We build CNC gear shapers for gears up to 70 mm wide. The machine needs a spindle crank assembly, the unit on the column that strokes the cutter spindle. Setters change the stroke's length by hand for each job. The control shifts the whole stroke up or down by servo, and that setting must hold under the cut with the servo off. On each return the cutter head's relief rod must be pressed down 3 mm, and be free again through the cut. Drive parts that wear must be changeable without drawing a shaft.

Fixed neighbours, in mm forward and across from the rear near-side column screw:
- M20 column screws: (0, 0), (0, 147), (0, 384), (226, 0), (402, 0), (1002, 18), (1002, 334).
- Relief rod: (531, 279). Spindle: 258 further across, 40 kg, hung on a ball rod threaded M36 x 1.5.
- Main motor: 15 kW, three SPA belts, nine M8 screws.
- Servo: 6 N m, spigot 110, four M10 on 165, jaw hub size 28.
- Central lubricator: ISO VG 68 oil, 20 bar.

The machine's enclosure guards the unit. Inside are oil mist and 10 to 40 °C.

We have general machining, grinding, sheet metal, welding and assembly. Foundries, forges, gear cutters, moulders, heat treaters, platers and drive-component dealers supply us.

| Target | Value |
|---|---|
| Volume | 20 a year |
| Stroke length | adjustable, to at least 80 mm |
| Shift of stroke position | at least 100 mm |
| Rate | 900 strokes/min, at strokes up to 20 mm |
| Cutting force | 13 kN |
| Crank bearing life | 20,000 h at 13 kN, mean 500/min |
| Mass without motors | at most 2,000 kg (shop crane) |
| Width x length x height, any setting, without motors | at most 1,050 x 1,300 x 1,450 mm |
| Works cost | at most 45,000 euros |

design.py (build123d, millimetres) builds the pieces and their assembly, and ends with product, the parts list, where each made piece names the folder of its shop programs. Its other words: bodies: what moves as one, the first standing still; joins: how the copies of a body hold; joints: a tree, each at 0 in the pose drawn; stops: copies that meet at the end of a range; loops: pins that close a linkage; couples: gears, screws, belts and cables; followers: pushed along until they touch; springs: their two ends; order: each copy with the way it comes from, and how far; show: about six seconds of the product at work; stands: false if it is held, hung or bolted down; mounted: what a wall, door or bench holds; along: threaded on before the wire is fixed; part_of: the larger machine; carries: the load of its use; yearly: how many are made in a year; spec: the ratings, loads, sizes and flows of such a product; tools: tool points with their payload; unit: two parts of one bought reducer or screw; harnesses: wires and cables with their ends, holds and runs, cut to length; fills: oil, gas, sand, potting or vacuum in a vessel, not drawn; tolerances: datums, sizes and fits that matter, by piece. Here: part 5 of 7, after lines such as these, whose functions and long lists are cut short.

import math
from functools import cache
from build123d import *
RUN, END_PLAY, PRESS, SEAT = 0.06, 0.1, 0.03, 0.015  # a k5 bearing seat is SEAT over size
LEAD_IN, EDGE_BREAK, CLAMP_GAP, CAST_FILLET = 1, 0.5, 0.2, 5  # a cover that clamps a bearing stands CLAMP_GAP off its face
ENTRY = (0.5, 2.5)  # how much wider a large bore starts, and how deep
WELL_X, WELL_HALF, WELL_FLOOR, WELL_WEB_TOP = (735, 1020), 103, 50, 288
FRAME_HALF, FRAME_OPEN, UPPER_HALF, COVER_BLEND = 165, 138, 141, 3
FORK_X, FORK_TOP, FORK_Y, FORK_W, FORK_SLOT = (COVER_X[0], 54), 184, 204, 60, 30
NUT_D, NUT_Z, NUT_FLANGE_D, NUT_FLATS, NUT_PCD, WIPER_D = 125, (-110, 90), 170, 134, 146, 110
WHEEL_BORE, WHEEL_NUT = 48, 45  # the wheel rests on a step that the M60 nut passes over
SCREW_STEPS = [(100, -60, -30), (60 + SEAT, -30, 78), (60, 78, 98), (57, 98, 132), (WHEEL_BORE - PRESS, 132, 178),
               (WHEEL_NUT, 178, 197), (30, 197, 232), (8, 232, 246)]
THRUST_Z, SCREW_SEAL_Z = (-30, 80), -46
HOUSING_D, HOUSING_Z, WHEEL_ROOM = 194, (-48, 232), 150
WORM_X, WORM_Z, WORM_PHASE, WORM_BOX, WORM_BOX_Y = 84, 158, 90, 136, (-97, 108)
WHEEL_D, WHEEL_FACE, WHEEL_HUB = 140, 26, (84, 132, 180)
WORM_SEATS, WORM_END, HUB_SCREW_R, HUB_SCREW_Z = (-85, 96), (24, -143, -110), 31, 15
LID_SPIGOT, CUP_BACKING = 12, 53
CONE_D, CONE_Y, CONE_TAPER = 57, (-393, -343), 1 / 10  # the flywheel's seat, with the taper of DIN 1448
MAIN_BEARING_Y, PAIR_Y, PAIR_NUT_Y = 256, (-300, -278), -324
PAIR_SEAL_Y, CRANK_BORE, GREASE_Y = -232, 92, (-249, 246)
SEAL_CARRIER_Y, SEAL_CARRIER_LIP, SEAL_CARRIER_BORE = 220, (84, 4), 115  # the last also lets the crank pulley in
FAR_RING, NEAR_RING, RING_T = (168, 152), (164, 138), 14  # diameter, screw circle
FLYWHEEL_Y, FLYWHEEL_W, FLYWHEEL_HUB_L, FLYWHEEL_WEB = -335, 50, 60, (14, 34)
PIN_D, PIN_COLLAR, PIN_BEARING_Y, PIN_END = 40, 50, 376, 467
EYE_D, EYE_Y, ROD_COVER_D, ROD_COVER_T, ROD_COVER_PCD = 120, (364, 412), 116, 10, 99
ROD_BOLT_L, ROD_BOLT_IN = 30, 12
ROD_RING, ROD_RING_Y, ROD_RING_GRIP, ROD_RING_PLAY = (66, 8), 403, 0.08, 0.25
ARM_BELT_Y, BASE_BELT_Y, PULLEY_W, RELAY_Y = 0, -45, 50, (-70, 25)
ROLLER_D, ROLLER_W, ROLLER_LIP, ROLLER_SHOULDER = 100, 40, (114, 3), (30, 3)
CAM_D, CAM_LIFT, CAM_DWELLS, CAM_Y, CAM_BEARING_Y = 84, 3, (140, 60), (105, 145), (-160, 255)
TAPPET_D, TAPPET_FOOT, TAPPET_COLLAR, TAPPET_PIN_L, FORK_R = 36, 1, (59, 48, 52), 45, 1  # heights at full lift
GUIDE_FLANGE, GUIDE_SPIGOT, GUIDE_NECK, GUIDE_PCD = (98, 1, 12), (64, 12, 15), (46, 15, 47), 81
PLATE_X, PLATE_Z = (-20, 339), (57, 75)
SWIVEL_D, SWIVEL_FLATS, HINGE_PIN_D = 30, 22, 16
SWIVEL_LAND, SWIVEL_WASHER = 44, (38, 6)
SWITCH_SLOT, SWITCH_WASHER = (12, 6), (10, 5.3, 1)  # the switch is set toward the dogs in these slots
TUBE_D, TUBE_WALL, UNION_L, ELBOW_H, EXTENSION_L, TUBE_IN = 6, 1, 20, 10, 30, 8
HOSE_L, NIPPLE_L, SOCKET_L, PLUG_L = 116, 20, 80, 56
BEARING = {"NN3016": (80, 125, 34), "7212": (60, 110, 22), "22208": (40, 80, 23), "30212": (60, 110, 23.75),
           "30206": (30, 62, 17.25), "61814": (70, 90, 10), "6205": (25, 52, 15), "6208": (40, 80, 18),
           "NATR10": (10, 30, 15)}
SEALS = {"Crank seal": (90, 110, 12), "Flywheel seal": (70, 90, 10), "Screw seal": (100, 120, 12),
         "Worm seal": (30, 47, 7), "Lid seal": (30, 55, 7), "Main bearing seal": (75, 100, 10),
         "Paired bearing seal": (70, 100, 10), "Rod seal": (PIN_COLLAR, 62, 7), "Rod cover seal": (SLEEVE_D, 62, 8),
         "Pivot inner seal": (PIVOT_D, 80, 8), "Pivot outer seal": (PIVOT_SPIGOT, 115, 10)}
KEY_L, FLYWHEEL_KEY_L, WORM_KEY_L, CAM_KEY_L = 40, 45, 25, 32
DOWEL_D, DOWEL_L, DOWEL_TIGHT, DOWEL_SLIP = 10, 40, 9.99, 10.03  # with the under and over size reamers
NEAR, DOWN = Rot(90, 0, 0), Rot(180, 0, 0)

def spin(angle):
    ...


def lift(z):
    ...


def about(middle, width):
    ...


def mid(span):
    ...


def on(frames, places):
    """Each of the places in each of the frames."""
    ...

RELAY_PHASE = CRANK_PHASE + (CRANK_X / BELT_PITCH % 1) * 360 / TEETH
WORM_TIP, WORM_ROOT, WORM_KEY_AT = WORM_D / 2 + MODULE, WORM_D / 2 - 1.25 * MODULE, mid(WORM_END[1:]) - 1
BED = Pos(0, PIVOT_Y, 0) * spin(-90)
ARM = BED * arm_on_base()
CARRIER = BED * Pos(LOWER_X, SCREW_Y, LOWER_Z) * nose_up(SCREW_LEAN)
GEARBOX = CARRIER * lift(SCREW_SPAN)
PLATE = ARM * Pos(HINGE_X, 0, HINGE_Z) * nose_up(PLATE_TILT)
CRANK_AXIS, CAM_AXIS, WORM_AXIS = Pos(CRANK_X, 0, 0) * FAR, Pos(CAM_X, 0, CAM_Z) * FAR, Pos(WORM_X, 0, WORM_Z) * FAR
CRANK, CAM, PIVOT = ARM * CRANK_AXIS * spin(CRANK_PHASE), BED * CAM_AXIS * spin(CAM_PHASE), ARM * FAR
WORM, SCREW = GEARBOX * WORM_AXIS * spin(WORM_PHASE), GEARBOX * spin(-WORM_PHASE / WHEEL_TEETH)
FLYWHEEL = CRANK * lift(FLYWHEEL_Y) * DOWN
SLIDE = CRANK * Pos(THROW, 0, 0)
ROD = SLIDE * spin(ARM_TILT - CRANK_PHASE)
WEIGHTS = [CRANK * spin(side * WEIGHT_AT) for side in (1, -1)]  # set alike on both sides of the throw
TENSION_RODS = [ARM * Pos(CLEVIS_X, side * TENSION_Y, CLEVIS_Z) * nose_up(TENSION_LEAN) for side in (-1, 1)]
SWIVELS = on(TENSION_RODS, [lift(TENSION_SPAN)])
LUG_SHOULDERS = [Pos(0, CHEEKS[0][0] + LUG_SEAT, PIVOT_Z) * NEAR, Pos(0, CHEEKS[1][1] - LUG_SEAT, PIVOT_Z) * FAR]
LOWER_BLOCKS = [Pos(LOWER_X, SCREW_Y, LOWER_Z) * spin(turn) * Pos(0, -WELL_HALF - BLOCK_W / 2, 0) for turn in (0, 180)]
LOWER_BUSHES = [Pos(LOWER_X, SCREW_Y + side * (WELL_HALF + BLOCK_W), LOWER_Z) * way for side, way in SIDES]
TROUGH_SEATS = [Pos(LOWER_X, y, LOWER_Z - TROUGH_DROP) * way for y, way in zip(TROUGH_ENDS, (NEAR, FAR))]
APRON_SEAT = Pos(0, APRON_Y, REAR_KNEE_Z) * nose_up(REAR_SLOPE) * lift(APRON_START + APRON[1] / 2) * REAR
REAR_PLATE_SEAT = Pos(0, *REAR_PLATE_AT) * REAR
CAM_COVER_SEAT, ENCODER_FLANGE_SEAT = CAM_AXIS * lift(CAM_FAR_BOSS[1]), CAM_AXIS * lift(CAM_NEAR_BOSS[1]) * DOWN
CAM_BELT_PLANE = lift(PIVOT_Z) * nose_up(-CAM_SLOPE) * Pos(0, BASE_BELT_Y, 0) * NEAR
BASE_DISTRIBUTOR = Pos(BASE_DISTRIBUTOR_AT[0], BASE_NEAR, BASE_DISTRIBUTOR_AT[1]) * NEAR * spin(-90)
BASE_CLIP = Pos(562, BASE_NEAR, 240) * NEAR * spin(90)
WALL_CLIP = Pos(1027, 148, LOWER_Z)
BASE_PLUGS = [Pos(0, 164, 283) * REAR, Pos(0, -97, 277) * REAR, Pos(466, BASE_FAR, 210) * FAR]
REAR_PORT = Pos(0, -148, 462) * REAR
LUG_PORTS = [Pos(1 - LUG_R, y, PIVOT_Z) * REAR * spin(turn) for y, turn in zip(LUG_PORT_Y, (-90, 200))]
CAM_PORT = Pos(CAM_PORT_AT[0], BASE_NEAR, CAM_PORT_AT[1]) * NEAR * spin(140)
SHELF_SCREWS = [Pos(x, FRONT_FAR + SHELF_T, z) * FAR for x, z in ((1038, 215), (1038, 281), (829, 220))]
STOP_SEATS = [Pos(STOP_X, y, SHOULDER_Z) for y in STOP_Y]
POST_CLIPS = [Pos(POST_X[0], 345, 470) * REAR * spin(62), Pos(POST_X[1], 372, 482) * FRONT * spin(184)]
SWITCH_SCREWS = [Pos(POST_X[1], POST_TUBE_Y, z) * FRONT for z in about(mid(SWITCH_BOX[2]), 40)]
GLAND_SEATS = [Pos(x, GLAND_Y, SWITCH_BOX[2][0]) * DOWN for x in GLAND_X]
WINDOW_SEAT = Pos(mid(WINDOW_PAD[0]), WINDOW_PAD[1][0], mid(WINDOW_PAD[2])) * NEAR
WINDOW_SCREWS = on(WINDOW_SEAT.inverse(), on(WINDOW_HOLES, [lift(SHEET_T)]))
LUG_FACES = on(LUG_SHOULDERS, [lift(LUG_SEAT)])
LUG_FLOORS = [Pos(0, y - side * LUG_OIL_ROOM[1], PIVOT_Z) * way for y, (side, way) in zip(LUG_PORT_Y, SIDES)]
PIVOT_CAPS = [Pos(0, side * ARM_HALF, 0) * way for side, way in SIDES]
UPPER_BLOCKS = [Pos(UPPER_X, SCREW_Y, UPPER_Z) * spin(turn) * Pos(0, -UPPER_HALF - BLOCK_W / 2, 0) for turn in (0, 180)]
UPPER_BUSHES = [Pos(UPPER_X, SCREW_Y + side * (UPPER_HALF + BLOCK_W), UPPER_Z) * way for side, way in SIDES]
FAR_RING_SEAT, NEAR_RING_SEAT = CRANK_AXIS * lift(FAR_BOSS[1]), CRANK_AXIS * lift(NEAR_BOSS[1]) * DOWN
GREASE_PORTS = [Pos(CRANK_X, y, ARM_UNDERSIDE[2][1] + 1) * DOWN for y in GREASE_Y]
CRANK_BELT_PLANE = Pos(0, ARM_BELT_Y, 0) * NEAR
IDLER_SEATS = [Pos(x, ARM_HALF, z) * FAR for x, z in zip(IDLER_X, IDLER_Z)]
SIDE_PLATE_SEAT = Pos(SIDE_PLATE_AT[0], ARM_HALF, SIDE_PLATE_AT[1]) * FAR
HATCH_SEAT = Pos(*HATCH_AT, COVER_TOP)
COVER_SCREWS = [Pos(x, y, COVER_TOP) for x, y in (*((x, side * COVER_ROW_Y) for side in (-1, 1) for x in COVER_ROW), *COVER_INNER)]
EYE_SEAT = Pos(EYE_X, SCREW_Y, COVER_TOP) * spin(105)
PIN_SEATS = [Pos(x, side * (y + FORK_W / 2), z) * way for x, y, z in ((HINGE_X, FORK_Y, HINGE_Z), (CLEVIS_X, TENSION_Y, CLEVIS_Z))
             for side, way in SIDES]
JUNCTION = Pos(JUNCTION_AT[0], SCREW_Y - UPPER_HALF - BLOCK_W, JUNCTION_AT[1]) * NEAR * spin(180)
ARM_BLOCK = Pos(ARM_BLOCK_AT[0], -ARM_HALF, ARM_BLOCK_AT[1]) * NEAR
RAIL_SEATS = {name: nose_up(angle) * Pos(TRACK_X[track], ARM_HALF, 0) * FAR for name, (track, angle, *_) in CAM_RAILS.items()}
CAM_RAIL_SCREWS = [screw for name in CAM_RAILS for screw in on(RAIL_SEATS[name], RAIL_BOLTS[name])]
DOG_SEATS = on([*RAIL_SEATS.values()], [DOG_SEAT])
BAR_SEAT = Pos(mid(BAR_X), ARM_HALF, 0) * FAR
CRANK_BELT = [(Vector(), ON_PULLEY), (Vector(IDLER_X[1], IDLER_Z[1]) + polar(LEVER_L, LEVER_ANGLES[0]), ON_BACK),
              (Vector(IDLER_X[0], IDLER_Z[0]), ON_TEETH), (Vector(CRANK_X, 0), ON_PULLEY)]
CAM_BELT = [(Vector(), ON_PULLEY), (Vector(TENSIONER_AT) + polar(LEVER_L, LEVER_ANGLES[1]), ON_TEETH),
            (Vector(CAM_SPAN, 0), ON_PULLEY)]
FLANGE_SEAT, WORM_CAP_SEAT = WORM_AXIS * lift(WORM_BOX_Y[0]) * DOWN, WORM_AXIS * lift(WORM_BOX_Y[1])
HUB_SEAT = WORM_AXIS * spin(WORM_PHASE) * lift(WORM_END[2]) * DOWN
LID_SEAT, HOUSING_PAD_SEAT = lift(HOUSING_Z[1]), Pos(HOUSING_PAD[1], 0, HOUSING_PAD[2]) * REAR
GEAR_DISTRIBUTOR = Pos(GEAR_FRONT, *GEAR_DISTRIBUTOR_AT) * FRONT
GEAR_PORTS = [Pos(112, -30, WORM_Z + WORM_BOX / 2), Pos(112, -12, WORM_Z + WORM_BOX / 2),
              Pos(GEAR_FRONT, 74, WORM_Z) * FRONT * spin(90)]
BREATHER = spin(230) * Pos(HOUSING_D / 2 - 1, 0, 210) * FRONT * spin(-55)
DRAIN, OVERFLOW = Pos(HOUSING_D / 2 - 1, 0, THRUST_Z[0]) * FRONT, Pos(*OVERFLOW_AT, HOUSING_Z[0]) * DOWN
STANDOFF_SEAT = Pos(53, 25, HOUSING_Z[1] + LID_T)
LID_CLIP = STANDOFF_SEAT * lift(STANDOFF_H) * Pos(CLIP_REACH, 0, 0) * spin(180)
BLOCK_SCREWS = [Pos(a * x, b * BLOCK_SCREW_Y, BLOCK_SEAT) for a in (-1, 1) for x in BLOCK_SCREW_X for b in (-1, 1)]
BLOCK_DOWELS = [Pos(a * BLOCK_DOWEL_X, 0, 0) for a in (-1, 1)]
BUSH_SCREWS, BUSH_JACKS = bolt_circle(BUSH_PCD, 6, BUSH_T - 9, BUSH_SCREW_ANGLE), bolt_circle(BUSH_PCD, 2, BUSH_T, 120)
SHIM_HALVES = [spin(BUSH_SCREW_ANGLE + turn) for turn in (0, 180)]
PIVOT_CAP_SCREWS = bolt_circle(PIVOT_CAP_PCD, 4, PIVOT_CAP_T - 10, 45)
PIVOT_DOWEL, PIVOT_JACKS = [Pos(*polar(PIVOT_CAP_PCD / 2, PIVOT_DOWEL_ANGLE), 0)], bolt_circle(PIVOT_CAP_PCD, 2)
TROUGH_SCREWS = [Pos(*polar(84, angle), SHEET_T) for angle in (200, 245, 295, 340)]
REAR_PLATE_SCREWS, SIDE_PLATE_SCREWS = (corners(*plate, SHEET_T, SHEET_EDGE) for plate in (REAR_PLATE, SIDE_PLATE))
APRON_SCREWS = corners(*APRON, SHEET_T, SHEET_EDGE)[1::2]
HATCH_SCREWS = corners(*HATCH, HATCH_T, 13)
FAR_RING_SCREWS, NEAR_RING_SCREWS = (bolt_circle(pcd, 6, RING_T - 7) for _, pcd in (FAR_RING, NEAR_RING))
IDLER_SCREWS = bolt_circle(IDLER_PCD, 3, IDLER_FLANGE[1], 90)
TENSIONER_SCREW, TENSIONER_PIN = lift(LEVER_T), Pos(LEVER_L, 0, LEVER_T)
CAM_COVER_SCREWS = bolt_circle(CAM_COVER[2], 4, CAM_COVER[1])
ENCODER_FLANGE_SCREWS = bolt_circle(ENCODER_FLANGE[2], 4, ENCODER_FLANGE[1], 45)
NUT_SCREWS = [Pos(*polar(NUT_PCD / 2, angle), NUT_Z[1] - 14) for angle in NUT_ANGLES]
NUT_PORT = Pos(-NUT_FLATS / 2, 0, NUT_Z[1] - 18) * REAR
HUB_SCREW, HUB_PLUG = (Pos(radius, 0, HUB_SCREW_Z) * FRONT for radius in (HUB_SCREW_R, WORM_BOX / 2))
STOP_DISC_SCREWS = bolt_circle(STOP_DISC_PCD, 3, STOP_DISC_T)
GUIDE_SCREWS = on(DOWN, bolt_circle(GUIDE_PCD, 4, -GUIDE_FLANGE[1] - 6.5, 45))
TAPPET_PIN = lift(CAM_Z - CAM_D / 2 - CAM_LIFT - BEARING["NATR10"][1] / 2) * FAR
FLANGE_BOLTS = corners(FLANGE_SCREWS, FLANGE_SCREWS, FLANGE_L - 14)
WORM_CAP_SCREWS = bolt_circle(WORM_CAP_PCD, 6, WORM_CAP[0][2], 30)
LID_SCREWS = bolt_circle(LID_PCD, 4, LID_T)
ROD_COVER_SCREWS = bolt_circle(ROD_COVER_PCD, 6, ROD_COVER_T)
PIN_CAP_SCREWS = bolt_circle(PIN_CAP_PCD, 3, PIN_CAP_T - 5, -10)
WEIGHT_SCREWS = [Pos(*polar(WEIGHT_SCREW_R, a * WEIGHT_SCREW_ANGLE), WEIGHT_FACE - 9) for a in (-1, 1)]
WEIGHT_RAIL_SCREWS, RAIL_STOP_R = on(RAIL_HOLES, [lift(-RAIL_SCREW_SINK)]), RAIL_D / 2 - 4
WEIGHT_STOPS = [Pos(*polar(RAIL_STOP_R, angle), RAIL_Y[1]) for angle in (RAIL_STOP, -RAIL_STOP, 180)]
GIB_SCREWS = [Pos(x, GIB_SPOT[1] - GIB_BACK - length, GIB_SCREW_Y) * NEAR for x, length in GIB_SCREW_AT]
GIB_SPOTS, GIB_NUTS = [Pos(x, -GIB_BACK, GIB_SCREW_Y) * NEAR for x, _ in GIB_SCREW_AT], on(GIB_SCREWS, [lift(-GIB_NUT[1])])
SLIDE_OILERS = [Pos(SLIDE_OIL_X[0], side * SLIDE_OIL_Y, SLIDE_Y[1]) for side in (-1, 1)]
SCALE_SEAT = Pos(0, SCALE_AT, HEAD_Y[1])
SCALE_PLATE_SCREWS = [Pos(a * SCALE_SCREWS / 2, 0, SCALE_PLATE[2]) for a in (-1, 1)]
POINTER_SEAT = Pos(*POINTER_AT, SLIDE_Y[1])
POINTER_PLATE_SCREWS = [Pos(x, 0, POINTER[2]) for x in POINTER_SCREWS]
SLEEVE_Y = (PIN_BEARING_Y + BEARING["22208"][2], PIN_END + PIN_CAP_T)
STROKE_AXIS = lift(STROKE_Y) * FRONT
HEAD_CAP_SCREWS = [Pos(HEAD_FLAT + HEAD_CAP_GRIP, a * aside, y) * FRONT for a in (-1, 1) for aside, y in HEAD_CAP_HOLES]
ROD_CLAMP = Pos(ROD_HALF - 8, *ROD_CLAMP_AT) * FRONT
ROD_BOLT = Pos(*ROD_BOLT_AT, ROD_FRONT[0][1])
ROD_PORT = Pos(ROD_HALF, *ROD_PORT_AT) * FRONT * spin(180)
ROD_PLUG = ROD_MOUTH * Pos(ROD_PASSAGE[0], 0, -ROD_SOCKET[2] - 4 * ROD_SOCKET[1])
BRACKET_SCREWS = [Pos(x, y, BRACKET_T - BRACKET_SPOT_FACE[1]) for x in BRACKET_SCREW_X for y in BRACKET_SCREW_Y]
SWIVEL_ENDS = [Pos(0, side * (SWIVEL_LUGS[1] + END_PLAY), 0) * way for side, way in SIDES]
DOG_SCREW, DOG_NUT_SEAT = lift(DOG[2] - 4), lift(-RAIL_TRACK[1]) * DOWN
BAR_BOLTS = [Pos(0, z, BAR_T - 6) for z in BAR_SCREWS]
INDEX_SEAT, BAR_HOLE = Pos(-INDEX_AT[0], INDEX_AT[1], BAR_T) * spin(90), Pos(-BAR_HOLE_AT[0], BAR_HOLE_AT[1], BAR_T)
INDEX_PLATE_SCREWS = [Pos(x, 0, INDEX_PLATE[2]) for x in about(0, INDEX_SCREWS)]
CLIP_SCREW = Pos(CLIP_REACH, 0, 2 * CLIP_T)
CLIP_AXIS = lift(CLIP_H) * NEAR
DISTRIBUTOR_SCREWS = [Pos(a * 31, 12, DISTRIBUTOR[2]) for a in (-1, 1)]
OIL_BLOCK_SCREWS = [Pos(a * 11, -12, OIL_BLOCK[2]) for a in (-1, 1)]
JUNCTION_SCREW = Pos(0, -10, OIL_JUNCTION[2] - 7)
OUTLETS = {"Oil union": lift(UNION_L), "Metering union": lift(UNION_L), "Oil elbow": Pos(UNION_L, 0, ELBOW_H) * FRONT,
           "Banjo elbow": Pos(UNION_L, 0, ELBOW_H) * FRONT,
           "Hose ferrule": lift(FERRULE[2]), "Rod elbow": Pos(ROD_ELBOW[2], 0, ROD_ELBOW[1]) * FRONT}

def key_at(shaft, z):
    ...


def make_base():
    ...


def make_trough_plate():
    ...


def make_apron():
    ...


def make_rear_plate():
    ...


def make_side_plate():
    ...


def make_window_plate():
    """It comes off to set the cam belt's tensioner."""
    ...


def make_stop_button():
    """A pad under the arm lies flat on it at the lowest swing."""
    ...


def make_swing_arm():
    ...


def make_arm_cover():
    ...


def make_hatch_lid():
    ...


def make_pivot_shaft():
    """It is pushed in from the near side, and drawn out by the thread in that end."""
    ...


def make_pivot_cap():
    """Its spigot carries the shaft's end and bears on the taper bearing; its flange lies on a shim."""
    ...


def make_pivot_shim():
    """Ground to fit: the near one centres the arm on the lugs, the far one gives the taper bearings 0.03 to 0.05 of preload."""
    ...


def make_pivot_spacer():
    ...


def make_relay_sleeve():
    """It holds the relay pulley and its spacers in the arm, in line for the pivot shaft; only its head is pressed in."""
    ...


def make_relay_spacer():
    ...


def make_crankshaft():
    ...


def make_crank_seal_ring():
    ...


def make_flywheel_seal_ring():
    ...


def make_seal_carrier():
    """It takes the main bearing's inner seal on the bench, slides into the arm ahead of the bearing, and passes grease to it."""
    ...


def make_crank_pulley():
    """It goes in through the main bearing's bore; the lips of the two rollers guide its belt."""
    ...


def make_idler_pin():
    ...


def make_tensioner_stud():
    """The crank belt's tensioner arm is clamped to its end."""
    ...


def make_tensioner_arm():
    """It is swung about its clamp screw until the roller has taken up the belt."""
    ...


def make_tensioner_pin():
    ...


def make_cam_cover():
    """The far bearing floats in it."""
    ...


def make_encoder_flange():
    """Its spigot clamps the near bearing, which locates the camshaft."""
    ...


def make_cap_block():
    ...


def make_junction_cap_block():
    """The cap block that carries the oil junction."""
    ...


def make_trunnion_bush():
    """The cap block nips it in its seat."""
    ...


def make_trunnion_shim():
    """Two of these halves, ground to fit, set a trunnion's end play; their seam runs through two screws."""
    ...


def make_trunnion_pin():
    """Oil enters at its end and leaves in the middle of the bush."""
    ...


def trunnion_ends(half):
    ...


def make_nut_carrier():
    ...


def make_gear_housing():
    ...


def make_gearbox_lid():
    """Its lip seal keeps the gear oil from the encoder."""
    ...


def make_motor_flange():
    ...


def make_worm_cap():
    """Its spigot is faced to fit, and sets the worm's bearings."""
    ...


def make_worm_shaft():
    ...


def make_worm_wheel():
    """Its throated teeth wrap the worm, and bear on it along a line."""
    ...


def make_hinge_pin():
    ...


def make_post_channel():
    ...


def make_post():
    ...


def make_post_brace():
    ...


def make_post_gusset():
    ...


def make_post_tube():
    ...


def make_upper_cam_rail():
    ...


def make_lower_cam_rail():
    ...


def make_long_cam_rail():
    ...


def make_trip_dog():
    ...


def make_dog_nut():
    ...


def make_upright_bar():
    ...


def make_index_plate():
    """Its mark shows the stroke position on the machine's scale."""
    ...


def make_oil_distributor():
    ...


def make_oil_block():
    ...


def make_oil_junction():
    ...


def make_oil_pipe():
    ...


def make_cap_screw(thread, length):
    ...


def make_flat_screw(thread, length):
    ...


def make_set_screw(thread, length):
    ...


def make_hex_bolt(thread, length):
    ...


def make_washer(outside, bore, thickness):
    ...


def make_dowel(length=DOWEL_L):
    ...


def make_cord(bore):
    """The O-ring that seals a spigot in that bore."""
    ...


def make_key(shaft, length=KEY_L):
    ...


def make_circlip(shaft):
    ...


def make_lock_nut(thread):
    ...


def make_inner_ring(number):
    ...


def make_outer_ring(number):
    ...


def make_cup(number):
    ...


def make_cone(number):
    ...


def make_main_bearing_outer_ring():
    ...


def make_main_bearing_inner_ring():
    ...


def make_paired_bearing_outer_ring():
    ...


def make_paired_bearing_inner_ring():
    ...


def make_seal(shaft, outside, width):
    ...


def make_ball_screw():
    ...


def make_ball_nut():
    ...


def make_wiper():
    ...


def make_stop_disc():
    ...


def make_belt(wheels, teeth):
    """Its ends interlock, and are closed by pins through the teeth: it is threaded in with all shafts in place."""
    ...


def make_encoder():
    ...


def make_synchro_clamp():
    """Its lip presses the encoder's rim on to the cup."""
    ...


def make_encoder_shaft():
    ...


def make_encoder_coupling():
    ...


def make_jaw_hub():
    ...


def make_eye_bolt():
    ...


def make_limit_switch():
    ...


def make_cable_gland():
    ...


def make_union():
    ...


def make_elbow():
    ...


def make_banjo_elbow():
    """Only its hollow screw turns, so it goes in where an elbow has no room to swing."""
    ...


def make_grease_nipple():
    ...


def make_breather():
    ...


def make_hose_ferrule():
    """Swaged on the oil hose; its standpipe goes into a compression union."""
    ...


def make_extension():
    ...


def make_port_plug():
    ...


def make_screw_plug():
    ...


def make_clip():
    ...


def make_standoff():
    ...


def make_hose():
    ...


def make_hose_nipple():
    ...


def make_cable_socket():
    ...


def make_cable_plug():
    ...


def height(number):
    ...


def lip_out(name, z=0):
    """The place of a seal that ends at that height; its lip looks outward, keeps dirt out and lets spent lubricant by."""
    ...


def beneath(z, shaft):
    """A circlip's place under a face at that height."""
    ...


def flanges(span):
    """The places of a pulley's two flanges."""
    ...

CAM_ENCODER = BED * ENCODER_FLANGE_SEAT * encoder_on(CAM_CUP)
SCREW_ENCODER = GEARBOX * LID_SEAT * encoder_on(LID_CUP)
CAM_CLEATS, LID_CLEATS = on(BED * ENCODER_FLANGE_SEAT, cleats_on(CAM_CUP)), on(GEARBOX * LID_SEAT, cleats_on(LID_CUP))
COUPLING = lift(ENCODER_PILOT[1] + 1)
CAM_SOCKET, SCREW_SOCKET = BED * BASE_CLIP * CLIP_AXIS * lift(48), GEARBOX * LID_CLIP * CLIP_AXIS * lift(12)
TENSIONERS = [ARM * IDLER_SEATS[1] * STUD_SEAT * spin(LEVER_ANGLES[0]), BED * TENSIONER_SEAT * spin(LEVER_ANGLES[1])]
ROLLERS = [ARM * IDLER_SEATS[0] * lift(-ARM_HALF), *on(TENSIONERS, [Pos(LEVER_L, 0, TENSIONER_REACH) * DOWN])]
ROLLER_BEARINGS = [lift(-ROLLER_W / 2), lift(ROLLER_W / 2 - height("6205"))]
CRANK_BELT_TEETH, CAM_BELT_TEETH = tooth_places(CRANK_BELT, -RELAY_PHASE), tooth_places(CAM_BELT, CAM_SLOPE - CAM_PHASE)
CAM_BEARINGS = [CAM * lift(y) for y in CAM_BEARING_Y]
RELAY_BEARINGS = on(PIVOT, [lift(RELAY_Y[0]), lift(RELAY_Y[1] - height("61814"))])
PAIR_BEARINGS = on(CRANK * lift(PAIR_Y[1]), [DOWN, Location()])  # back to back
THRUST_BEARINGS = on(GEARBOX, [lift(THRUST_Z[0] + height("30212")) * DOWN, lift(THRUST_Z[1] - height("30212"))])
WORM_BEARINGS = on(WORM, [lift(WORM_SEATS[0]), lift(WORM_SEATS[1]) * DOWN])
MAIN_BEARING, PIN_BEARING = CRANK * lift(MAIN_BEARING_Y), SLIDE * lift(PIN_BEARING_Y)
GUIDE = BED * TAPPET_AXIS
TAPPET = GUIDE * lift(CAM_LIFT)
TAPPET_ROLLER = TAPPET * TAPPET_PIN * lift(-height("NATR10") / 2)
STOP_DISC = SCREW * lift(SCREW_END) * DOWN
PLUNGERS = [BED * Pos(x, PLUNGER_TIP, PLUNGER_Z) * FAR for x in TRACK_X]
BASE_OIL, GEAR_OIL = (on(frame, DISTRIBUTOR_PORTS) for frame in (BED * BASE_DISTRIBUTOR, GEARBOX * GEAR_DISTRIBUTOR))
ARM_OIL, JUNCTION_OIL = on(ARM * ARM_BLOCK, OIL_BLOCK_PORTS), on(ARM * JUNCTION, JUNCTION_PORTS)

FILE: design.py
CARRIER_ENDS, GEARBOX_ENDS = on(CARRIER, trunnion_ends(WELL_HALF)), on(GEARBOX, trunnion_ends(UPPER_HALF))
HOSES, HOSE_ELBOW = on(on(BED, POST_CLIPS), [CLIP_AXIS * lift(-21)]), BASE_OIL[3] * spin(180)
HANDS, LEVELS = ("near", "far"), ("upper", "lower")

LAYOUT = {
    "frame": {
        "Base": [BED],
        "Stop button": on(BED, STOP_SEATS),
        "Pivot bearing cup": on(BED, LUG_SHOULDERS),
        "Pivot inner seal": on(on(BED, LUG_FLOORS), [lift(-SEALS["Pivot inner seal"][2] - ENTRY[1])]),
        "Pivot outer seal": on(on(BED, LUG_FACES), [lip_out("Pivot outer seal")]),
        "Trough plate": on(BED, TROUGH_SEATS),
        "Apron": [BED * APRON_SEAT],
        "Rear plate": [BED * REAR_PLATE_SEAT],
        "Window plate": [BED * WINDOW_SEAT],
        "Sheet screw": on(BED, [*on(TROUGH_SEATS, TROUGH_SCREWS), *on(APRON_SEAT, APRON_SCREWS)]),
        "Rear plate screw": on(BED * REAR_PLATE_SEAT, REAR_PLATE_SCREWS),
        "Window screw": on(BED * WINDOW_SEAT, WINDOW_SCREWS),
        "Cap block": on(BED, LOWER_BLOCKS),
        "Block screw": on(BED, on(LOWER_BLOCKS, BLOCK_SCREWS)),
        "Block dowel": on(BED, on(on(LOWER_BLOCKS, BLOCK_DOWELS), [lift(-DOWEL_L / 2)])),
        "Trunnion shim": on(on(BED, LOWER_BUSHES), SHIM_HALVES),
        "Trunnion bush": on(BED, LOWER_BUSHES),
        "Bush screw": on(BED, on(LOWER_BUSHES, BUSH_SCREWS)),
        "Cam bearing outer ring": CAM_BEARINGS,
        "Cam cover": [BED * CAM_COVER_SEAT],
        "Cam cover screw": on(BED * CAM_COVER_SEAT, CAM_COVER_SCREWS),
        "Encoder flange": [BED * ENCODER_FLANGE_SEAT],
        "Encoder flange screw": on(BED * ENCODER_FLANGE_SEAT, ENCODER_FLANGE_SCREWS),
        "Encoder": [CAM_ENCODER],
        "Synchro clamp": CAM_CLEATS,
        "Encoder screw": CAM_CLEATS,
        "Tensioner arm": [TENSIONERS[1]],
        "Tensioner pin": [TENSIONERS[1] * TENSIONER_PIN],
        "Tensioner screw": [TENSIONERS[1] * TENSIONER_SCREW],
        "Tappet guide": [GUIDE],
        "Tappet guide screw": on(GUIDE, GUIDE_SCREWS),
        "Tappet spring": [GUIDE * lift(GUIDE_SPIGOT[2])],
        "Cam oil pipe": [BED],
        "Idler bearing inner ring": on(ROLLERS[2], ROLLER_BEARINGS),
        "Idler circlip": [ROLLERS[2] * beneath(-ROLLER_W / 2, 25)],
        "Cam belt": [BED * CAM_BELT_PLANE],
        "Post channel": [BED],
        "Post gusset": [BED],
        "Post": [BED],
        "Post brace": [BED],
        "Post tube": [BED],
        "Channel screw": on(BED, SHELF_SCREWS),
        "Limit switch": [BED],
        "Switch washer": on(BED, SWITCH_SCREWS),
        "Switch screw": on(on(BED, SWITCH_SCREWS), [lift(SWITCH_WASHER[2])]),
        "Cable gland": on(BED, GLAND_SEATS),
        "Clip": on(BED, [BASE_CLIP, *POST_CLIPS]),
        "Nylon clip": [BED * WALL_CLIP],
        "Clip screw": on(on(BED, [BASE_CLIP, *POST_CLIPS, WALL_CLIP]), [CLIP_SCREW]),
        "Hydraulic hose": HOSES,
        "Hose nipple": on(HOSES, [DOWN, lift(HOSE_L)]),
        "Cable socket": [CAM_SOCKET],
        "Cable plug": [CAM_SOCKET],
        "Oil distributor": [BED * BASE_DISTRIBUTOR],
        "Oil block screw": on(BED * BASE_DISTRIBUTOR, DISTRIBUTOR_SCREWS),
        "Oil extension": [BASE_OIL[4]],
        "Metering union": BASE_OIL[:1],
        "Oil union": [*BASE_OIL[1:3], BASE_OIL[4] * lift(EXTENSION_L)],
        "Oil elbow": on(BED, LUG_PORTS),
        "Banjo elbow": [HOSE_ELBOW, BED * CAM_PORT],
        "Hose ferrule": [HOSE_ELBOW * OUTLETS["Banjo elbow"]],
        "Port plug": [BASE_OIL[5], BED * REAR_PORT],
        "Screw plug": on(BED, BASE_PLUGS),
    },
    "arm": {
        "Swing arm": [ARM],
        "Arm cover": [ARM],
        "Cover screw": on(ARM, COVER_SCREWS),
        "Eye bolt": [ARM * EYE_SEAT],
        "Hatch lid": [ARM * HATCH_SEAT],
        "Hatch screw": on(ARM * HATCH_SEAT, HATCH_SCREWS),
        "Side plate": [ARM * SIDE_PLATE_SEAT],
        "Sheet screw": on(ARM * SIDE_PLATE_SEAT, SIDE_PLATE_SCREWS),
        "Pivot shaft": [PIVOT],
        "Pivot bearing cone": on(BED, LUG_SHOULDERS),
        "Pivot spacer": [BED * LUG_SHOULDERS[1] * lift(height("30212"))],
        "Pivot shim": on(ARM, PIVOT_CAPS),
        "Pivot cap": on(ARM, PIVOT_CAPS),
        "Pivot cap screw": on(ARM, on(PIVOT_CAPS, PIVOT_CAP_SCREWS)),
        "Pivot dowel": on(ARM, on(on(PIVOT_CAPS, PIVOT_DOWEL), [lift(-DOWEL_L / 2)])),
        "Relay sleeve": [PIVOT],
        "Relay bearing inner ring": RELAY_BEARINGS,
        "Relay spacer": on(PIVOT, [lift(RELAY_Y[0]) * DOWN, lift(RELAY_Y[1])]),
        "Main bearing outer ring": [MAIN_BEARING],
        "Paired bearing outer ring": PAIR_BEARINGS,
        "Seal carrier": [ARM * CRANK_AXIS * lift(MAIN_BEARING_Y) * DOWN],
        "Main bearing seal": [CRANK * lift(SEAL_CARRIER_Y + SEAL_CARRIER_LIP[1])],
        "Paired bearing seal": [CRANK * lift(PAIR_SEAL_Y) * DOWN],
        "Grease nipple": on(ARM, GREASE_PORTS),
        "Crank seal ring": [ARM * FAR_RING_SEAT],
        "Crank seal": [ARM * FAR_RING_SEAT * lip_out("Crank seal", RING_T - 2)],
        "Flywheel seal ring": [ARM * NEAR_RING_SEAT],
        "Flywheel seal": [ARM * NEAR_RING_SEAT * lip_out("Flywheel seal", RING_T - 2)],

        "Seal ring screw": on(ARM, [*on(FAR_RING_SEAT, FAR_RING_SCREWS), *on(NEAR_RING_SEAT, NEAR_RING_SCREWS)]),
        "Idler pin": [ARM * IDLER_SEATS[0]],
        "Tensioner stud": [ARM * IDLER_SEATS[1]],
        "Tensioner arm": [TENSIONERS[0]],
        "Tensioner pin": [TENSIONERS[0] * TENSIONER_PIN],
        "Tensioner screw": [TENSIONERS[0] * TENSIONER_SCREW],
        "Idler screw": on(ARM, on(IDLER_SEATS, IDLER_SCREWS)),
        "Idler bearing inner ring": on(ROLLERS[:2], ROLLER_BEARINGS),
        "Idler circlip": on(ROLLERS[:2], [beneath(-ROLLER_W / 2, 25)]),
        "Crank belt": [ARM * CRANK_BELT_PLANE],
        "Junction cap block": [ARM * UPPER_BLOCKS[0]],
        "Cap block": [ARM * UPPER_BLOCKS[1]],
        "Block screw": on(ARM, on(UPPER_BLOCKS, BLOCK_SCREWS)),
        "Block dowel": on(ARM, on(on(UPPER_BLOCKS, BLOCK_DOWELS), [lift(-DOWEL_L / 2)])),
        "Trunnion shim": on(on(ARM, UPPER_BUSHES), SHIM_HALVES),
        "Trunnion bush": on(ARM, UPPER_BUSHES),
        "Bush screw": on(ARM, on(UPPER_BUSHES, BUSH_SCREWS)),
        "Hinge pin": on(ARM, PIN_SEATS),
        "Pin circlip": on(ARM, on(PIN_SEATS, [lift(-FORK_W - END_PLAY) * DOWN])),
        "Upper cam rail": [ARM * RAIL_SEATS["upper"]],
        "Lower cam rail": [ARM * RAIL_SEATS["lower"]],
        "Long cam rail": [ARM * RAIL_SEATS["long"]],
        "Cam rail screw": on(ARM, CAM_RAIL_SCREWS),
        "Trip dog": on(ARM, DOG_SEATS),
        "Dog nut": on(ARM, on(DOG_SEATS, [DOG_NUT_SEAT])),
        "Dog screw": on(ARM, on(DOG_SEATS, [DOG_SCREW])),
        "Upright bar": [ARM * BAR_SEAT],
        "Bar screw": on(ARM * BAR_SEAT, BAR_BOLTS),
        "Index plate": [ARM * BAR_SEAT * INDEX_SEAT],
        "Scale screw": on(ARM * BAR_SEAT * INDEX_SEAT, INDEX_PLATE_SCREWS),
        "Oil block": [ARM * ARM_BLOCK],
        "Oil block screw": on(ARM * ARM_BLOCK, OIL_BLOCK_SCREWS),
        "Oil junction": [ARM * JUNCTION],
        "Junction screw": [ARM * JUNCTION * JUNCTION_SCREW],
        "Oil pipe": [ARM],
        "Oil union": [ARM_OIL[0], ARM_OIL[2]],
        "Oil elbow": [JUNCTION_OIL[0] * spin(38), JUNCTION_OIL[1] * spin(-90), JUNCTION_OIL[2]],
        "Hose ferrule": [ARM_OIL[2] * OUTLETS["Oil union"]],
        "Port plug": [ARM_OIL[1]],
    },
    "nut carrier": {
        "Nut carrier": [CARRIER],
        "Trunnion pin": CARRIER_ENDS,
        "Ball nut": [CARRIER],
        "Wiper": [CARRIER * lift(NUT_Z[1] - 6)],
        "Ball nut screw": on(CARRIER, NUT_SCREWS),
        "Metering valve": CARRIER_ENDS,
        "Oil elbow": [*(end * lift(EXTENSION_L) * spin(turn) for end, turn in zip(CARRIER_ENDS, (142, 30))), CARRIER * NUT_PORT],
    },
    "ball screw": {
        "Ball screw": [SCREW],
        "Stop disc": [STOP_DISC],
        "Stop disc screw": on(STOP_DISC, STOP_DISC_SCREWS),
        "Thrust bearing cone": THRUST_BEARINGS,
        "Thrust lock nut": [GEARBOX * lift(THRUST_Z[1])],
        "Worm wheel": [SCREW * lift(WORM_Z)],
        "Wheel key": [SCREW * key_at(WHEEL_BORE, mid(SCREW_STEPS[4][1:]))],
        "Worm wheel lock nut": [GEARBOX * lift(WHEEL_HUB[2])],
        "Encoder shaft": [SCREW_ENCODER],
        "Encoder coupling": [SCREW_ENCODER * COUPLING],
    },
    "gearbox": {
        "Gear housing": [GEARBOX],
        "Trunnion pin": GEARBOX_ENDS,
        "Thrust bearing cup": THRUST_BEARINGS,
        "Screw seal": [GEARBOX * lift(SCREW_SEAL_Z)],
        "Worm bearing cup": WORM_BEARINGS,
        "Motor flange": [GEARBOX * FLANGE_SEAT],
        "Worm seal": [GEARBOX * FLANGE_SEAT * lift(7) * DOWN],
        "Motor flange screw": on(GEARBOX * FLANGE_SEAT, FLANGE_BOLTS),
        "Worm cap": [GEARBOX * WORM_CAP_SEAT],
        "Worm cap screw": on(GEARBOX * WORM_CAP_SEAT, WORM_CAP_SCREWS),
        "Gearbox lid": [GEARBOX * LID_SEAT],
        "Lid seal": [GEARBOX * LID_SEAT * lift(SEALS["Lid seal"][2] + LEAD_IN - LID_SPIGOT) * DOWN],
        "Lid O-ring": [GEARBOX * LID_SEAT * lift(-LID_SPIGOT / 2)],
        "Worm O-ring": [WORM * lift(mid(spigot)) for spigot in zip(WORM_BOX_Y, WORM_SEATS)],
        "Lid screw": on(GEARBOX * LID_SEAT, LID_SCREWS),
        "Encoder": [SCREW_ENCODER],
        "Synchro clamp": LID_CLEATS,
        "Encoder screw": LID_CLEATS,
        "Standoff": [GEARBOX * STANDOFF_SEAT],
        "Clip": [GEARBOX * LID_CLIP],
        "Standoff screw": [GEARBOX * LID_CLIP * CLIP_SCREW],
        "Metal cable socket": [SCREW_SOCKET],
        "Cable plug": [SCREW_SOCKET],
        "Oil distributor": [GEARBOX * GEAR_DISTRIBUTOR],
        "Oil block screw": on(GEARBOX * GEAR_DISTRIBUTOR, DISTRIBUTOR_SCREWS),
        "Metering valve": GEARBOX_ENDS,
        "Metering union": GEAR_OIL[:3],
        "Oil union": [GEAR_OIL[5]],
        "Oil elbow": [*(end * lift(EXTENSION_L) * spin(turn) for end, turn in zip(GEARBOX_ENDS, (-20, 160))),
                      GEARBOX * GEAR_PORTS[2]],
        "Banjo elbow": [GEAR_OIL[3], *on(GEARBOX, GEAR_PORTS[:2])],
        "Breather": [GEARBOX * BREATHER],
        "Port plug": [GEAR_OIL[4], GEARBOX * HUB_SEAT * HUB_PLUG],
        "Screw plug": [GEARBOX * DRAIN],
    },
    "worm": {
        "Worm shaft": [WORM],
        "Worm bearing cone": WORM_BEARINGS,
        "Worm key": [WORM * key_at(WORM_END[0], WORM_KEY_AT)],
        "Jaw hub": [GEARBOX * HUB_SEAT],
        "Hub set screw": [GEARBOX * HUB_SEAT * HUB_SCREW],
    },
    "crank": {
        "Crankshaft": [CRANK],
        "Main bearing inner ring": [MAIN_BEARING],
        "Main lock nut": [MAIN_BEARING * DOWN],
        "Paired bearing inner ring": PAIR_BEARINGS,
        "Crank pulley": [CRANK * lift(ARM_BELT_Y)],
        "Crank pulley key": [CRANK * key_at(70, ARM_BELT_Y)],
        "Crank circlip": [CRANK * beneath(ARM_BELT_Y - PULLEY_W / 2, 70)],
        "Seal sleeve": [CRANK * lift(PAIR_NUT_Y)],
        "Thrust lock nut": [CRANK * lift(PAIR_NUT_Y) * DOWN],
        "Flywheel": [FLYWHEEL],
        "Flywheel key": [CRANK * key_at(55, mid(CONE_Y))],
        "Wheel lock nut": [FLYWHEEL * lift(FLYWHEEL_HUB_L)],
        "Stroke screw cap": [CRANK],
        "Head cap screw": on(CRANK, HEAD_CAP_SCREWS),
        "Gib": [CRANK],
        "Gib screw": on(CRANK, GIB_SCREWS[:2]),
        "Short gib screw": on(CRANK, GIB_SCREWS[2:]),
        "Gib lock nut": on(CRANK, GIB_NUTS),
        "Stroke scale": [CRANK * SCALE_SEAT],
        "Scale screw": on(CRANK * SCALE_SEAT, SCALE_PLATE_SCREWS),
        "Weight rail": [CRANK],
        "Weight rail screw": on(CRANK, WEIGHT_RAIL_SCREWS),
        "Weight stop screw": on(CRANK, WEIGHT_STOPS),
    },
    "stroke screw": {"Stroke screw": [CRANK * STROKE_AXIS]},
    "crank slide": {
        "Crank slide": [SLIDE],
        "Stroke nut": [SLIDE],
        "Slide oiler": on(SLIDE, SLIDE_OILERS),
        "Stroke pointer": [SLIDE * POINTER_SEAT],
        "Scale screw": on(SLIDE * POINTER_SEAT, POINTER_PLATE_SCREWS),
        "Rod bearing inner ring": [PIN_BEARING],
        "Pin sleeve": [SLIDE * lift(SLEEVE_Y[0])],
        "Pin cap": [SLIDE * lift(PIN_END)],
        "Pin cap screw": on(SLIDE * lift(PIN_END), PIN_CAP_SCREWS),
    },
    **{f"{level} weight": {"Counterweight": [weight], "Weight clamp": [weight], "Weight screw": on(weight, WEIGHT_SCREWS)}
       for level, weight in zip(LEVELS, WEIGHTS)},
    "connecting rod": {
        "Connecting rod": [ROD],
        "Rod bearing outer ring": [PIN_BEARING],
        "Rod seal": [ROD * lift(EYE_Y[0] + EDGE_BREAK)],
        "Rod guide ring": [ROD * lift(ROD_RING_Y)],
        "Rod cover seal": [ROD * lift(ROD_RING_Y + ROD_RING[1] + LEAD_IN + SEALS["Rod cover seal"][2]) * DOWN],
        "Rod plug": [ROD * ROD_PLUG],
        "Rod cover": [ROD * lift(EYE_Y[1])],
        "Rod cover screw": on(ROD * lift(EYE_Y[1]), ROD_COVER_SCREWS),
        "Rod clamp screw": [ROD * ROD_CLAMP],
        "Rod bolt": [ROD * ROD_BOLT * lift(ROD_BOLT_L - ROD_BOLT_IN)],
        "Rod elbow": [ROD * ROD_PORT],
    },
    "relay pulley": {
        "Relay pulley": [PIVOT * spin(RELAY_PHASE)],
        "Pulley flange": on(PIVOT, flanges(RELAY_Y)),
        "Relay bearing outer ring": RELAY_BEARINGS,
    },
    "camshaft": {
        "Camshaft": [CAM],
        "Cam bearing inner ring": CAM_BEARINGS,
        "Cam pulley": [CAM * lift(BASE_BELT_Y)],
        "Pulley flange": on(CAM, flanges(about(BASE_BELT_Y, PULLEY_W))),
        "Cam pulley key": [CAM * key_at(48, BASE_BELT_Y)],
        "Relief cam": [CAM * lift(CAM_Y[0])],
        "Relief cam key": [CAM * key_at(48, mid(CAM_Y))],
        "Cam circlip": on(CAM, [beneath(BASE_BELT_Y - PULLEY_W / 2, 48), lift(CAM_Y[1])]),
        "Cam bearing circlip": on(CAM, [beneath(CAM_BEARING_Y[0], 40), lift(CAM_BEARING_Y[1] + height("6208"))]),
        "Encoder shaft": [CAM_ENCODER],
        "Encoder coupling": [CAM_ENCODER * COUPLING],
    },
    "tappet": {
        "Tappet": [TAPPET],
        "Tappet pin": [TAPPET * TAPPET_PIN * lift(-TAPPET_PIN_L / 2)],
        "Cam roller inner ring": [TAPPET_ROLLER],
    },
    "cam roller": {"Cam roller outer ring": [TAPPET_ROLLER]},
    **{name: {"Idler roller": [ROLLERS[k]], "Idler bearing outer ring": on(ROLLERS[k], ROLLER_BEARINGS)}
       for name, k in (("tensioner", 2), ("inner idler", 0), ("outer idler", 1))},
    "motor plate": {
        "Motor plate": [PLATE],
        "Motor bracket": [PLATE * lift(PLATE_Z[1])],
        "Bracket screw": on(PLATE * lift(PLATE_Z[1]), BRACKET_SCREWS),
    },
    **{f"{hand} tension rod": {"Tension rod": [rod]} for hand, rod in zip(HANDS, TENSION_RODS)},
    **{f"{hand} {level} nut": {"Tension nut": [swivel * side * lift(SWIVEL_FLATS / 2)]}
       for hand, swivel in zip(HANDS, SWIVELS) for level, side in (("lower", DOWN), ("upper", Location()))},
    **{f"{hand} swivel": {"Swivel": [swivel], "Swivel washer": on(swivel, SWIVEL_ENDS),
                          "Swivel screw": on(on(swivel, SWIVEL_ENDS), [lift(SWIVEL_WASHER[1])])}
       for hand, swivel in zip(HANDS, SWIVELS)},
    **{name: {"Switch plunger": [plunger]} for name, plunger in zip(("limit plunger", "home plunger"), PLUNGERS)},
}


def each(name, body=None):
    """The copies of a piece, on one body or on all."""
    owners = [owner for owner, pieces in LAYOUT.items() for _ in pieces.get(name, [])]
    return [f"{name}-{k}" for k, owner in enumerate(owners, 1) if body in (None, owner)]


def places(name):
    return [place for pieces in LAYOUT.values() for place in pieces.get(name, [])]


def placed(name, piece):
    return [place * piece for place in places(name)]


CAP_SCREWS = {  # ISO 4762
    "Sheet screw": (5, 12), "Block screw": (10, 70), "Bush screw": (8, 25), "Cam cover screw": (6, 20),
    "Encoder flange screw": (6, 16), "Encoder screw": (4, 12), "Idler screw": (6, 16), "Channel screw": (8, 20),
    "Switch screw": (5, 65), "Clip screw": (6, 10), "Oil block screw": (5, 30), "Cover screw": (8, 40),
    "Hatch screw": (8, 35), "Pivot cap screw": (8, 35), "Seal ring screw": (6, 20), "Cam rail screw": (4, 12),
    "Dog screw": (3, 10), "Bar screw": (6, 16), "Ball nut screw": (12, 40), "Stop disc screw": (10, 30),
    "Motor flange screw": (8, 120), "Worm cap screw": (8, 55), "Lid screw": (6, 20), "Standoff screw": (6, 25),
    "Weight stop screw": (4, 8), "Pin cap screw": (5, 16), "Weight screw": (8, 30), "Head cap screw": (5, 12),
    "Rod cover screw": (6, 20), "Rod clamp screw": (10, 60), "Tappet guide screw": (6, 16), "Tensioner screw": (12, 40),
    "Junction screw": (5, 20), "Window screw": (6, 10),
}
FLAT_SCREWS = {"Scale screw": (3, 8), "Rear plate screw": (4, 10), "Weight rail screw": (4, 20),
               "Swivel screw": (8, 20)}  # ISO 10642
HEX_BOLTS = {"Rod bolt": (10, ROD_BOLT_L), "Bracket screw": (10, 35)}  # ISO 4017
LOCKED = ("Head cap screw", "Scale screw", "Weight rail screw", "Weight stop screw", "Pin cap screw", "Rod cover screw",
          "Rod bolt", "Rod clamp screw", "Weight screw", "Stop disc screw", "Tappet guide screw", "Dog screw", "Swivel screw",
          "Bracket screw", "Tensioner screw")  # these turn or shake
SCREW_KINDS = (("ISO4762", CAP_SCREWS, make_cap_screw), ("ISO10642", FLAT_SCREWS, make_flat_screw),
               ("ISO4017", HEX_BOLTS, make_hex_bolt))


def screws(name):
    return placed(name, next(make(*sizes[name]) for _, sizes, make in SCREW_KINDS if name in sizes))


if __name__ == "__main__":
    assembly = Compound(children=[
        *placed("Base", make_base()),  # Base
        *placed("Stop button", make_stop_button()),  # Stop button
        *placed("Pivot bearing cup", make_cup("30212")),  # Pivot bearing cup
        *placed("Pivot inner seal", make_seal(*SEALS["Pivot inner seal"])),  # Pivot inner seal
        *placed("Pivot outer seal", make_seal(*SEALS["Pivot outer seal"])),  # Pivot outer seal
        *placed("Trough plate", make_trough_plate()),  # Trough plate
        *placed("Apron", make_apron()),  # Apron
        *placed("Rear plate", make_rear_plate()),  # Rear plate
        *placed("Window plate", make_window_plate()),  # Window plate
        *screws("Sheet screw"),  # Sheet screw
        *screws("Rear plate screw"),  # Rear plate screw
        *screws("Window screw"),  # Window screw
        *placed("Cap block", make_cap_block()),  # Cap block
        *screws("Block screw"),  # Block screw
        *placed("Block dowel", make_dowel()),  # Block dowel
        *placed("Trunnion shim", make_trunnion_shim()),  # Trunnion shim
        *placed("Trunnion bush", make_trunnion_bush()),  # Trunnion bush
        *screws("Bush screw"),  # Bush screw
        *placed("Cam bearing outer ring", make_outer_ring("6208")),  # Cam bearing outer ring
        *placed("Cam cover", make_cam_cover()),  # Cam cover
        *screws("Cam cover screw"),  # Cam cover screw
        *placed("Encoder flange", make_encoder_flange()),  # Encoder flange
        *screws("Encoder flange screw"),  # Encoder flange screw
        *placed("Encoder", make_encoder()),  # Encoder
        *placed("Synchro clamp", make_synchro_clamp()),  # Synchro clamp
        *screws("Encoder screw"),  # Encoder screw
        *placed("Tensioner arm", make_tensioner_arm()),  # Tensioner arm
        *placed("Tensioner pin", make_tensioner_pin()),  # Tensioner pin
        *screws("Tensioner screw"),  # Tensioner screw
        *screws("Idler screw"),  # Idler screw
        *placed("Idler bearing inner ring", make_inner_ring("6205")),  # Idler bearing inner ring
        *placed("Idler circlip", make_circlip(25)),  # Idler circlip
        *placed("Cam belt", make_belt(CAM_BELT, CAM_BELT_TEETH)),  # Cam belt
        *placed("Post channel", make_post_channel()),  # Post channel
        *placed("Post gusset", make_post_gusset()),  # Post gusset
        *placed("Post", make_post()),  # Post
        *placed("Post brace", make_post_brace()),  # Post brace
        *placed("Post tube", make_post_tube()),  # Post tube
        *screws("Channel screw"),  # Channel screw
        *placed("Limit switch", make_limit_switch()),  # Limit switch
        *placed("Switch washer", make_washer(*SWITCH_WASHER)),  # Switch washer
        *screws("Switch screw"),  # Switch screw
        *placed("Cable gland", make_cable_gland()),  # Cable gland
        *placed("Clip", make_clip()),  # Clip
        *placed("Nylon clip", make_clip()),  # Nylon clip
        *screws("Clip screw"),  # Clip screw
        *placed("Hydraulic hose", make_hose()),  # Hydraulic hose
        *placed("Hose nipple", make_hose_nipple()),  # Hose nipple
        *placed("Cable socket", make_cable_socket()),  # Cable socket
        *placed("Metal cable socket", make_cable_socket()),  # Metal cable socket
        *placed("Cable plug", make_cable_plug()),  # Cable plug
        *placed("Oil distributor", make_oil_distributor()),  # Oil distributor
        *screws("Oil block screw"),  # Oil block screw
        *placed("Oil extension", make_extension()),  # Oil extension
        *placed("Metering valve", make_extension()),  # Metering valve
        *placed("Oil union", make_union()),  # Oil union
        *placed("Metering union", make_union()),  # Metering union
        *placed("Oil elbow", make_elbow()),  # Oil elbow
        *placed("Banjo elbow", make_banjo_elbow()),  # Banjo elbow
        *placed("Hose ferrule", make_hose_ferrule()),  # Hose ferrule
        *placed("Port plug", make_port_plug()),  # Port plug
        *placed("Screw plug", make_screw_plug()),  # Screw plug
        *placed("Swing arm", make_swing_arm()),  # Swing arm
        *placed("Arm cover", make_arm_cover()),  # Arm cover
        *screws("Cover screw"),  # Cover screw
        *placed("Eye bolt", make_eye_bolt()),  # Eye bolt
        *placed("Hatch lid", make_hatch_lid()),  # Hatch lid
        *screws("Hatch screw"),  # Hatch screw
        *placed("Side plate", make_side_plate()),  # Side plate
        *placed("Pivot shaft", make_pivot_shaft()),  # Pivot shaft
        *placed("Pivot bearing cone", make_cone("30212")),  # Pivot bearing cone
        *placed("Pivot spacer", make_pivot_spacer()),  # Pivot spacer
        *placed("Pivot shim", make_pivot_shim()),  # Pivot shim
        *placed("Pivot cap", make_pivot_cap()),  # Pivot cap
        *screws("Pivot cap screw"),  # Pivot cap screw
        *placed("Pivot dowel", make_dowel()),  # Pivot dowel
        *placed("Relay bearing inner ring", make_inner_ring("61814")),  # Relay bearing inner ring
        *placed("Relay sleeve", make_relay_sleeve()),  # Relay sleeve
        *placed("Relay spacer", make_relay_spacer()),  # Relay spacer
        *placed("Main bearing outer ring", make_main_bearing_outer_ring()),  # Main bearing outer ring
        *placed("Paired bearing outer ring", make_paired_bearing_outer_ring()),  # Paired bearing outer ring
        *placed("Seal carrier", make_seal_carrier()),  # Seal carrier
        *placed("Grease nipple", make_grease_nipple()),  # Grease nipple
        *placed("Main bearing seal", make_seal(*SEALS["Main bearing seal"])),  # Main bearing seal
        *placed("Paired bearing seal", make_seal(*SEALS["Paired bearing seal"])),  # Paired bearing seal
        *placed("Crank seal ring", make_crank_seal_ring()),  # Crank seal ring
        *placed("Crank seal", make_seal(*SEALS["Crank seal"])),  # Crank seal
        *placed("Flywheel seal ring", make_flywheel_seal_ring()),  # Flywheel seal ring
        *placed("Flywheel seal", make_seal(*SEALS["Flywheel seal"])),  # Flywheel seal
        *screws("Seal ring screw"),  # Seal ring screw
        *placed("Idler pin", make_idler_pin()),  # Idler pin
        *placed("Tensioner stud", make_tensioner_stud()),  # Tensioner stud
        *placed("Crank belt", make_belt(CRANK_BELT, CRANK_BELT_TEETH)),  # Crank belt
        *placed("Junction cap block", make_junction_cap_block()),  # Junction cap block
        *placed("Hinge pin", make_hinge_pin()),  # Hinge pin
        *placed("Pin circlip", make_circlip(16)),  # Pin circlip
        *placed("Upper cam rail", make_upper_cam_rail()),  # Upper cam rail
        *placed("Lower cam rail", make_lower_cam_rail()),  # Lower cam rail
        *placed("Long cam rail", make_long_cam_rail()),  # Long cam rail
        *screws("Cam rail screw"),  # Cam rail screw
        *placed("Trip dog", make_trip_dog()),  # Trip dog
        *placed("Dog nut", make_dog_nut()),  # Dog nut
        *screws("Dog screw"),  # Dog screw
        *placed("Upright bar", make_upright_bar()),  # Upright bar
        *screws("Bar screw"),  # Bar screw
        *placed("Index plate", make_index_plate()),  # Index plate
        *placed("Oil block", make_oil_block()),  # Oil block
        *placed("Oil junction", make_oil_junction()),  # Oil junction
        *screws("Junction screw"),  # Junction screw
        *placed("Oil pipe", make_oil_pipe()),  # Oil pipe
        *placed("Nut carrier", make_nut_carrier()),  # Nut carrier
        *placed("Trunnion pin", make_trunnion_pin()),  # Trunnion pin
        *placed("Ball nut", make_ball_nut()),  # Ball nut
        *placed("Wiper", make_wiper()),  # Wiper
        *screws("Ball nut screw"),  # Ball nut screw
        *placed("Ball screw", make_ball_screw()),  # Ball screw
        *placed("Stop disc", make_stop_disc()),  # Stop disc
        *screws("Stop disc screw"),  # Stop disc screw
        *placed("Thrust bearing cone", make_cone("30212")),  # Thrust bearing cone
        *placed("Thrust lock nut", make_lock_nut(60)),  # Thrust lock nut
        *placed("Worm wheel", make_worm_wheel()),  # Worm wheel
        *placed("Wheel key", make_key(WHEEL_BORE)),  # Wheel key
        *placed("Worm wheel lock nut", make_lock_nut(WHEEL_NUT)),  # Worm wheel lock nut
        *placed("Wheel lock nut", make_lock_nut(50)),  # Wheel lock nut
        *placed("Encoder shaft", make_encoder_shaft()),  # Encoder shaft
        *placed("Encoder coupling", make_encoder_coupling()),  # Encoder coupling
        *placed("Gear housing", make_gear_housing()),  # Gear housing
        *placed("Thrust bearing cup", make_cup("30212")),  # Thrust bearing cup
        *placed("Screw seal", make_seal(*SEALS["Screw seal"])),  # Screw seal
        *placed("Worm bearing cup", make_cup("30206")),  # Worm bearing cup
        *placed("Motor flange", make_motor_flange()),  # Motor flange
        *placed("Worm seal", make_seal(*SEALS["Worm seal"])),  # Worm seal
        *screws("Motor flange screw"),  # Motor flange screw
        *placed("Worm cap", make_worm_cap()),  # Worm cap
        *screws("Worm cap screw"),  # Worm cap screw
        *placed("Gearbox lid", make_gearbox_lid()),  # Gearbox lid
        *placed("Lid seal", make_seal(*SEALS["Lid seal"])),  # Lid seal

        *placed("Lid O-ring", make_cord(WHEEL_ROOM)),  # Lid O-ring
        *placed("Worm O-ring", make_cord(BEARING["30206"][1])),  # Worm O-ring
        *screws("Lid screw"),  # Lid screw
        *placed("Standoff", make_standoff()),  # Standoff
        *screws("Standoff screw"),  # Standoff screw
        *placed("Breather", make_breather()),  # Breather
        *placed("Worm shaft", make_worm_shaft()),  # Worm shaft
        *placed("Worm bearing cone", make_cone("30206")),  # Worm bearing cone
        *placed("Worm key", make_key(WORM_END[0], WORM_KEY_L)),  # Worm key
        *placed("Jaw hub", make_jaw_hub()),  # Jaw hub
        *placed("Hub set screw", make_set_screw(8, 16)),  # Hub set screw
        *placed("Crankshaft", make_crankshaft()),  # Crankshaft
        *placed("Main bearing inner ring", make_main_bearing_inner_ring()),  # Main bearing inner ring
        *placed("Main lock nut", make_lock_nut(80)),  # Main lock nut
        *placed("Paired bearing inner ring", make_paired_bearing_inner_ring()),  # Paired bearing inner ring
        *placed("Crank pulley", make_crank_pulley()),  # Crank pulley
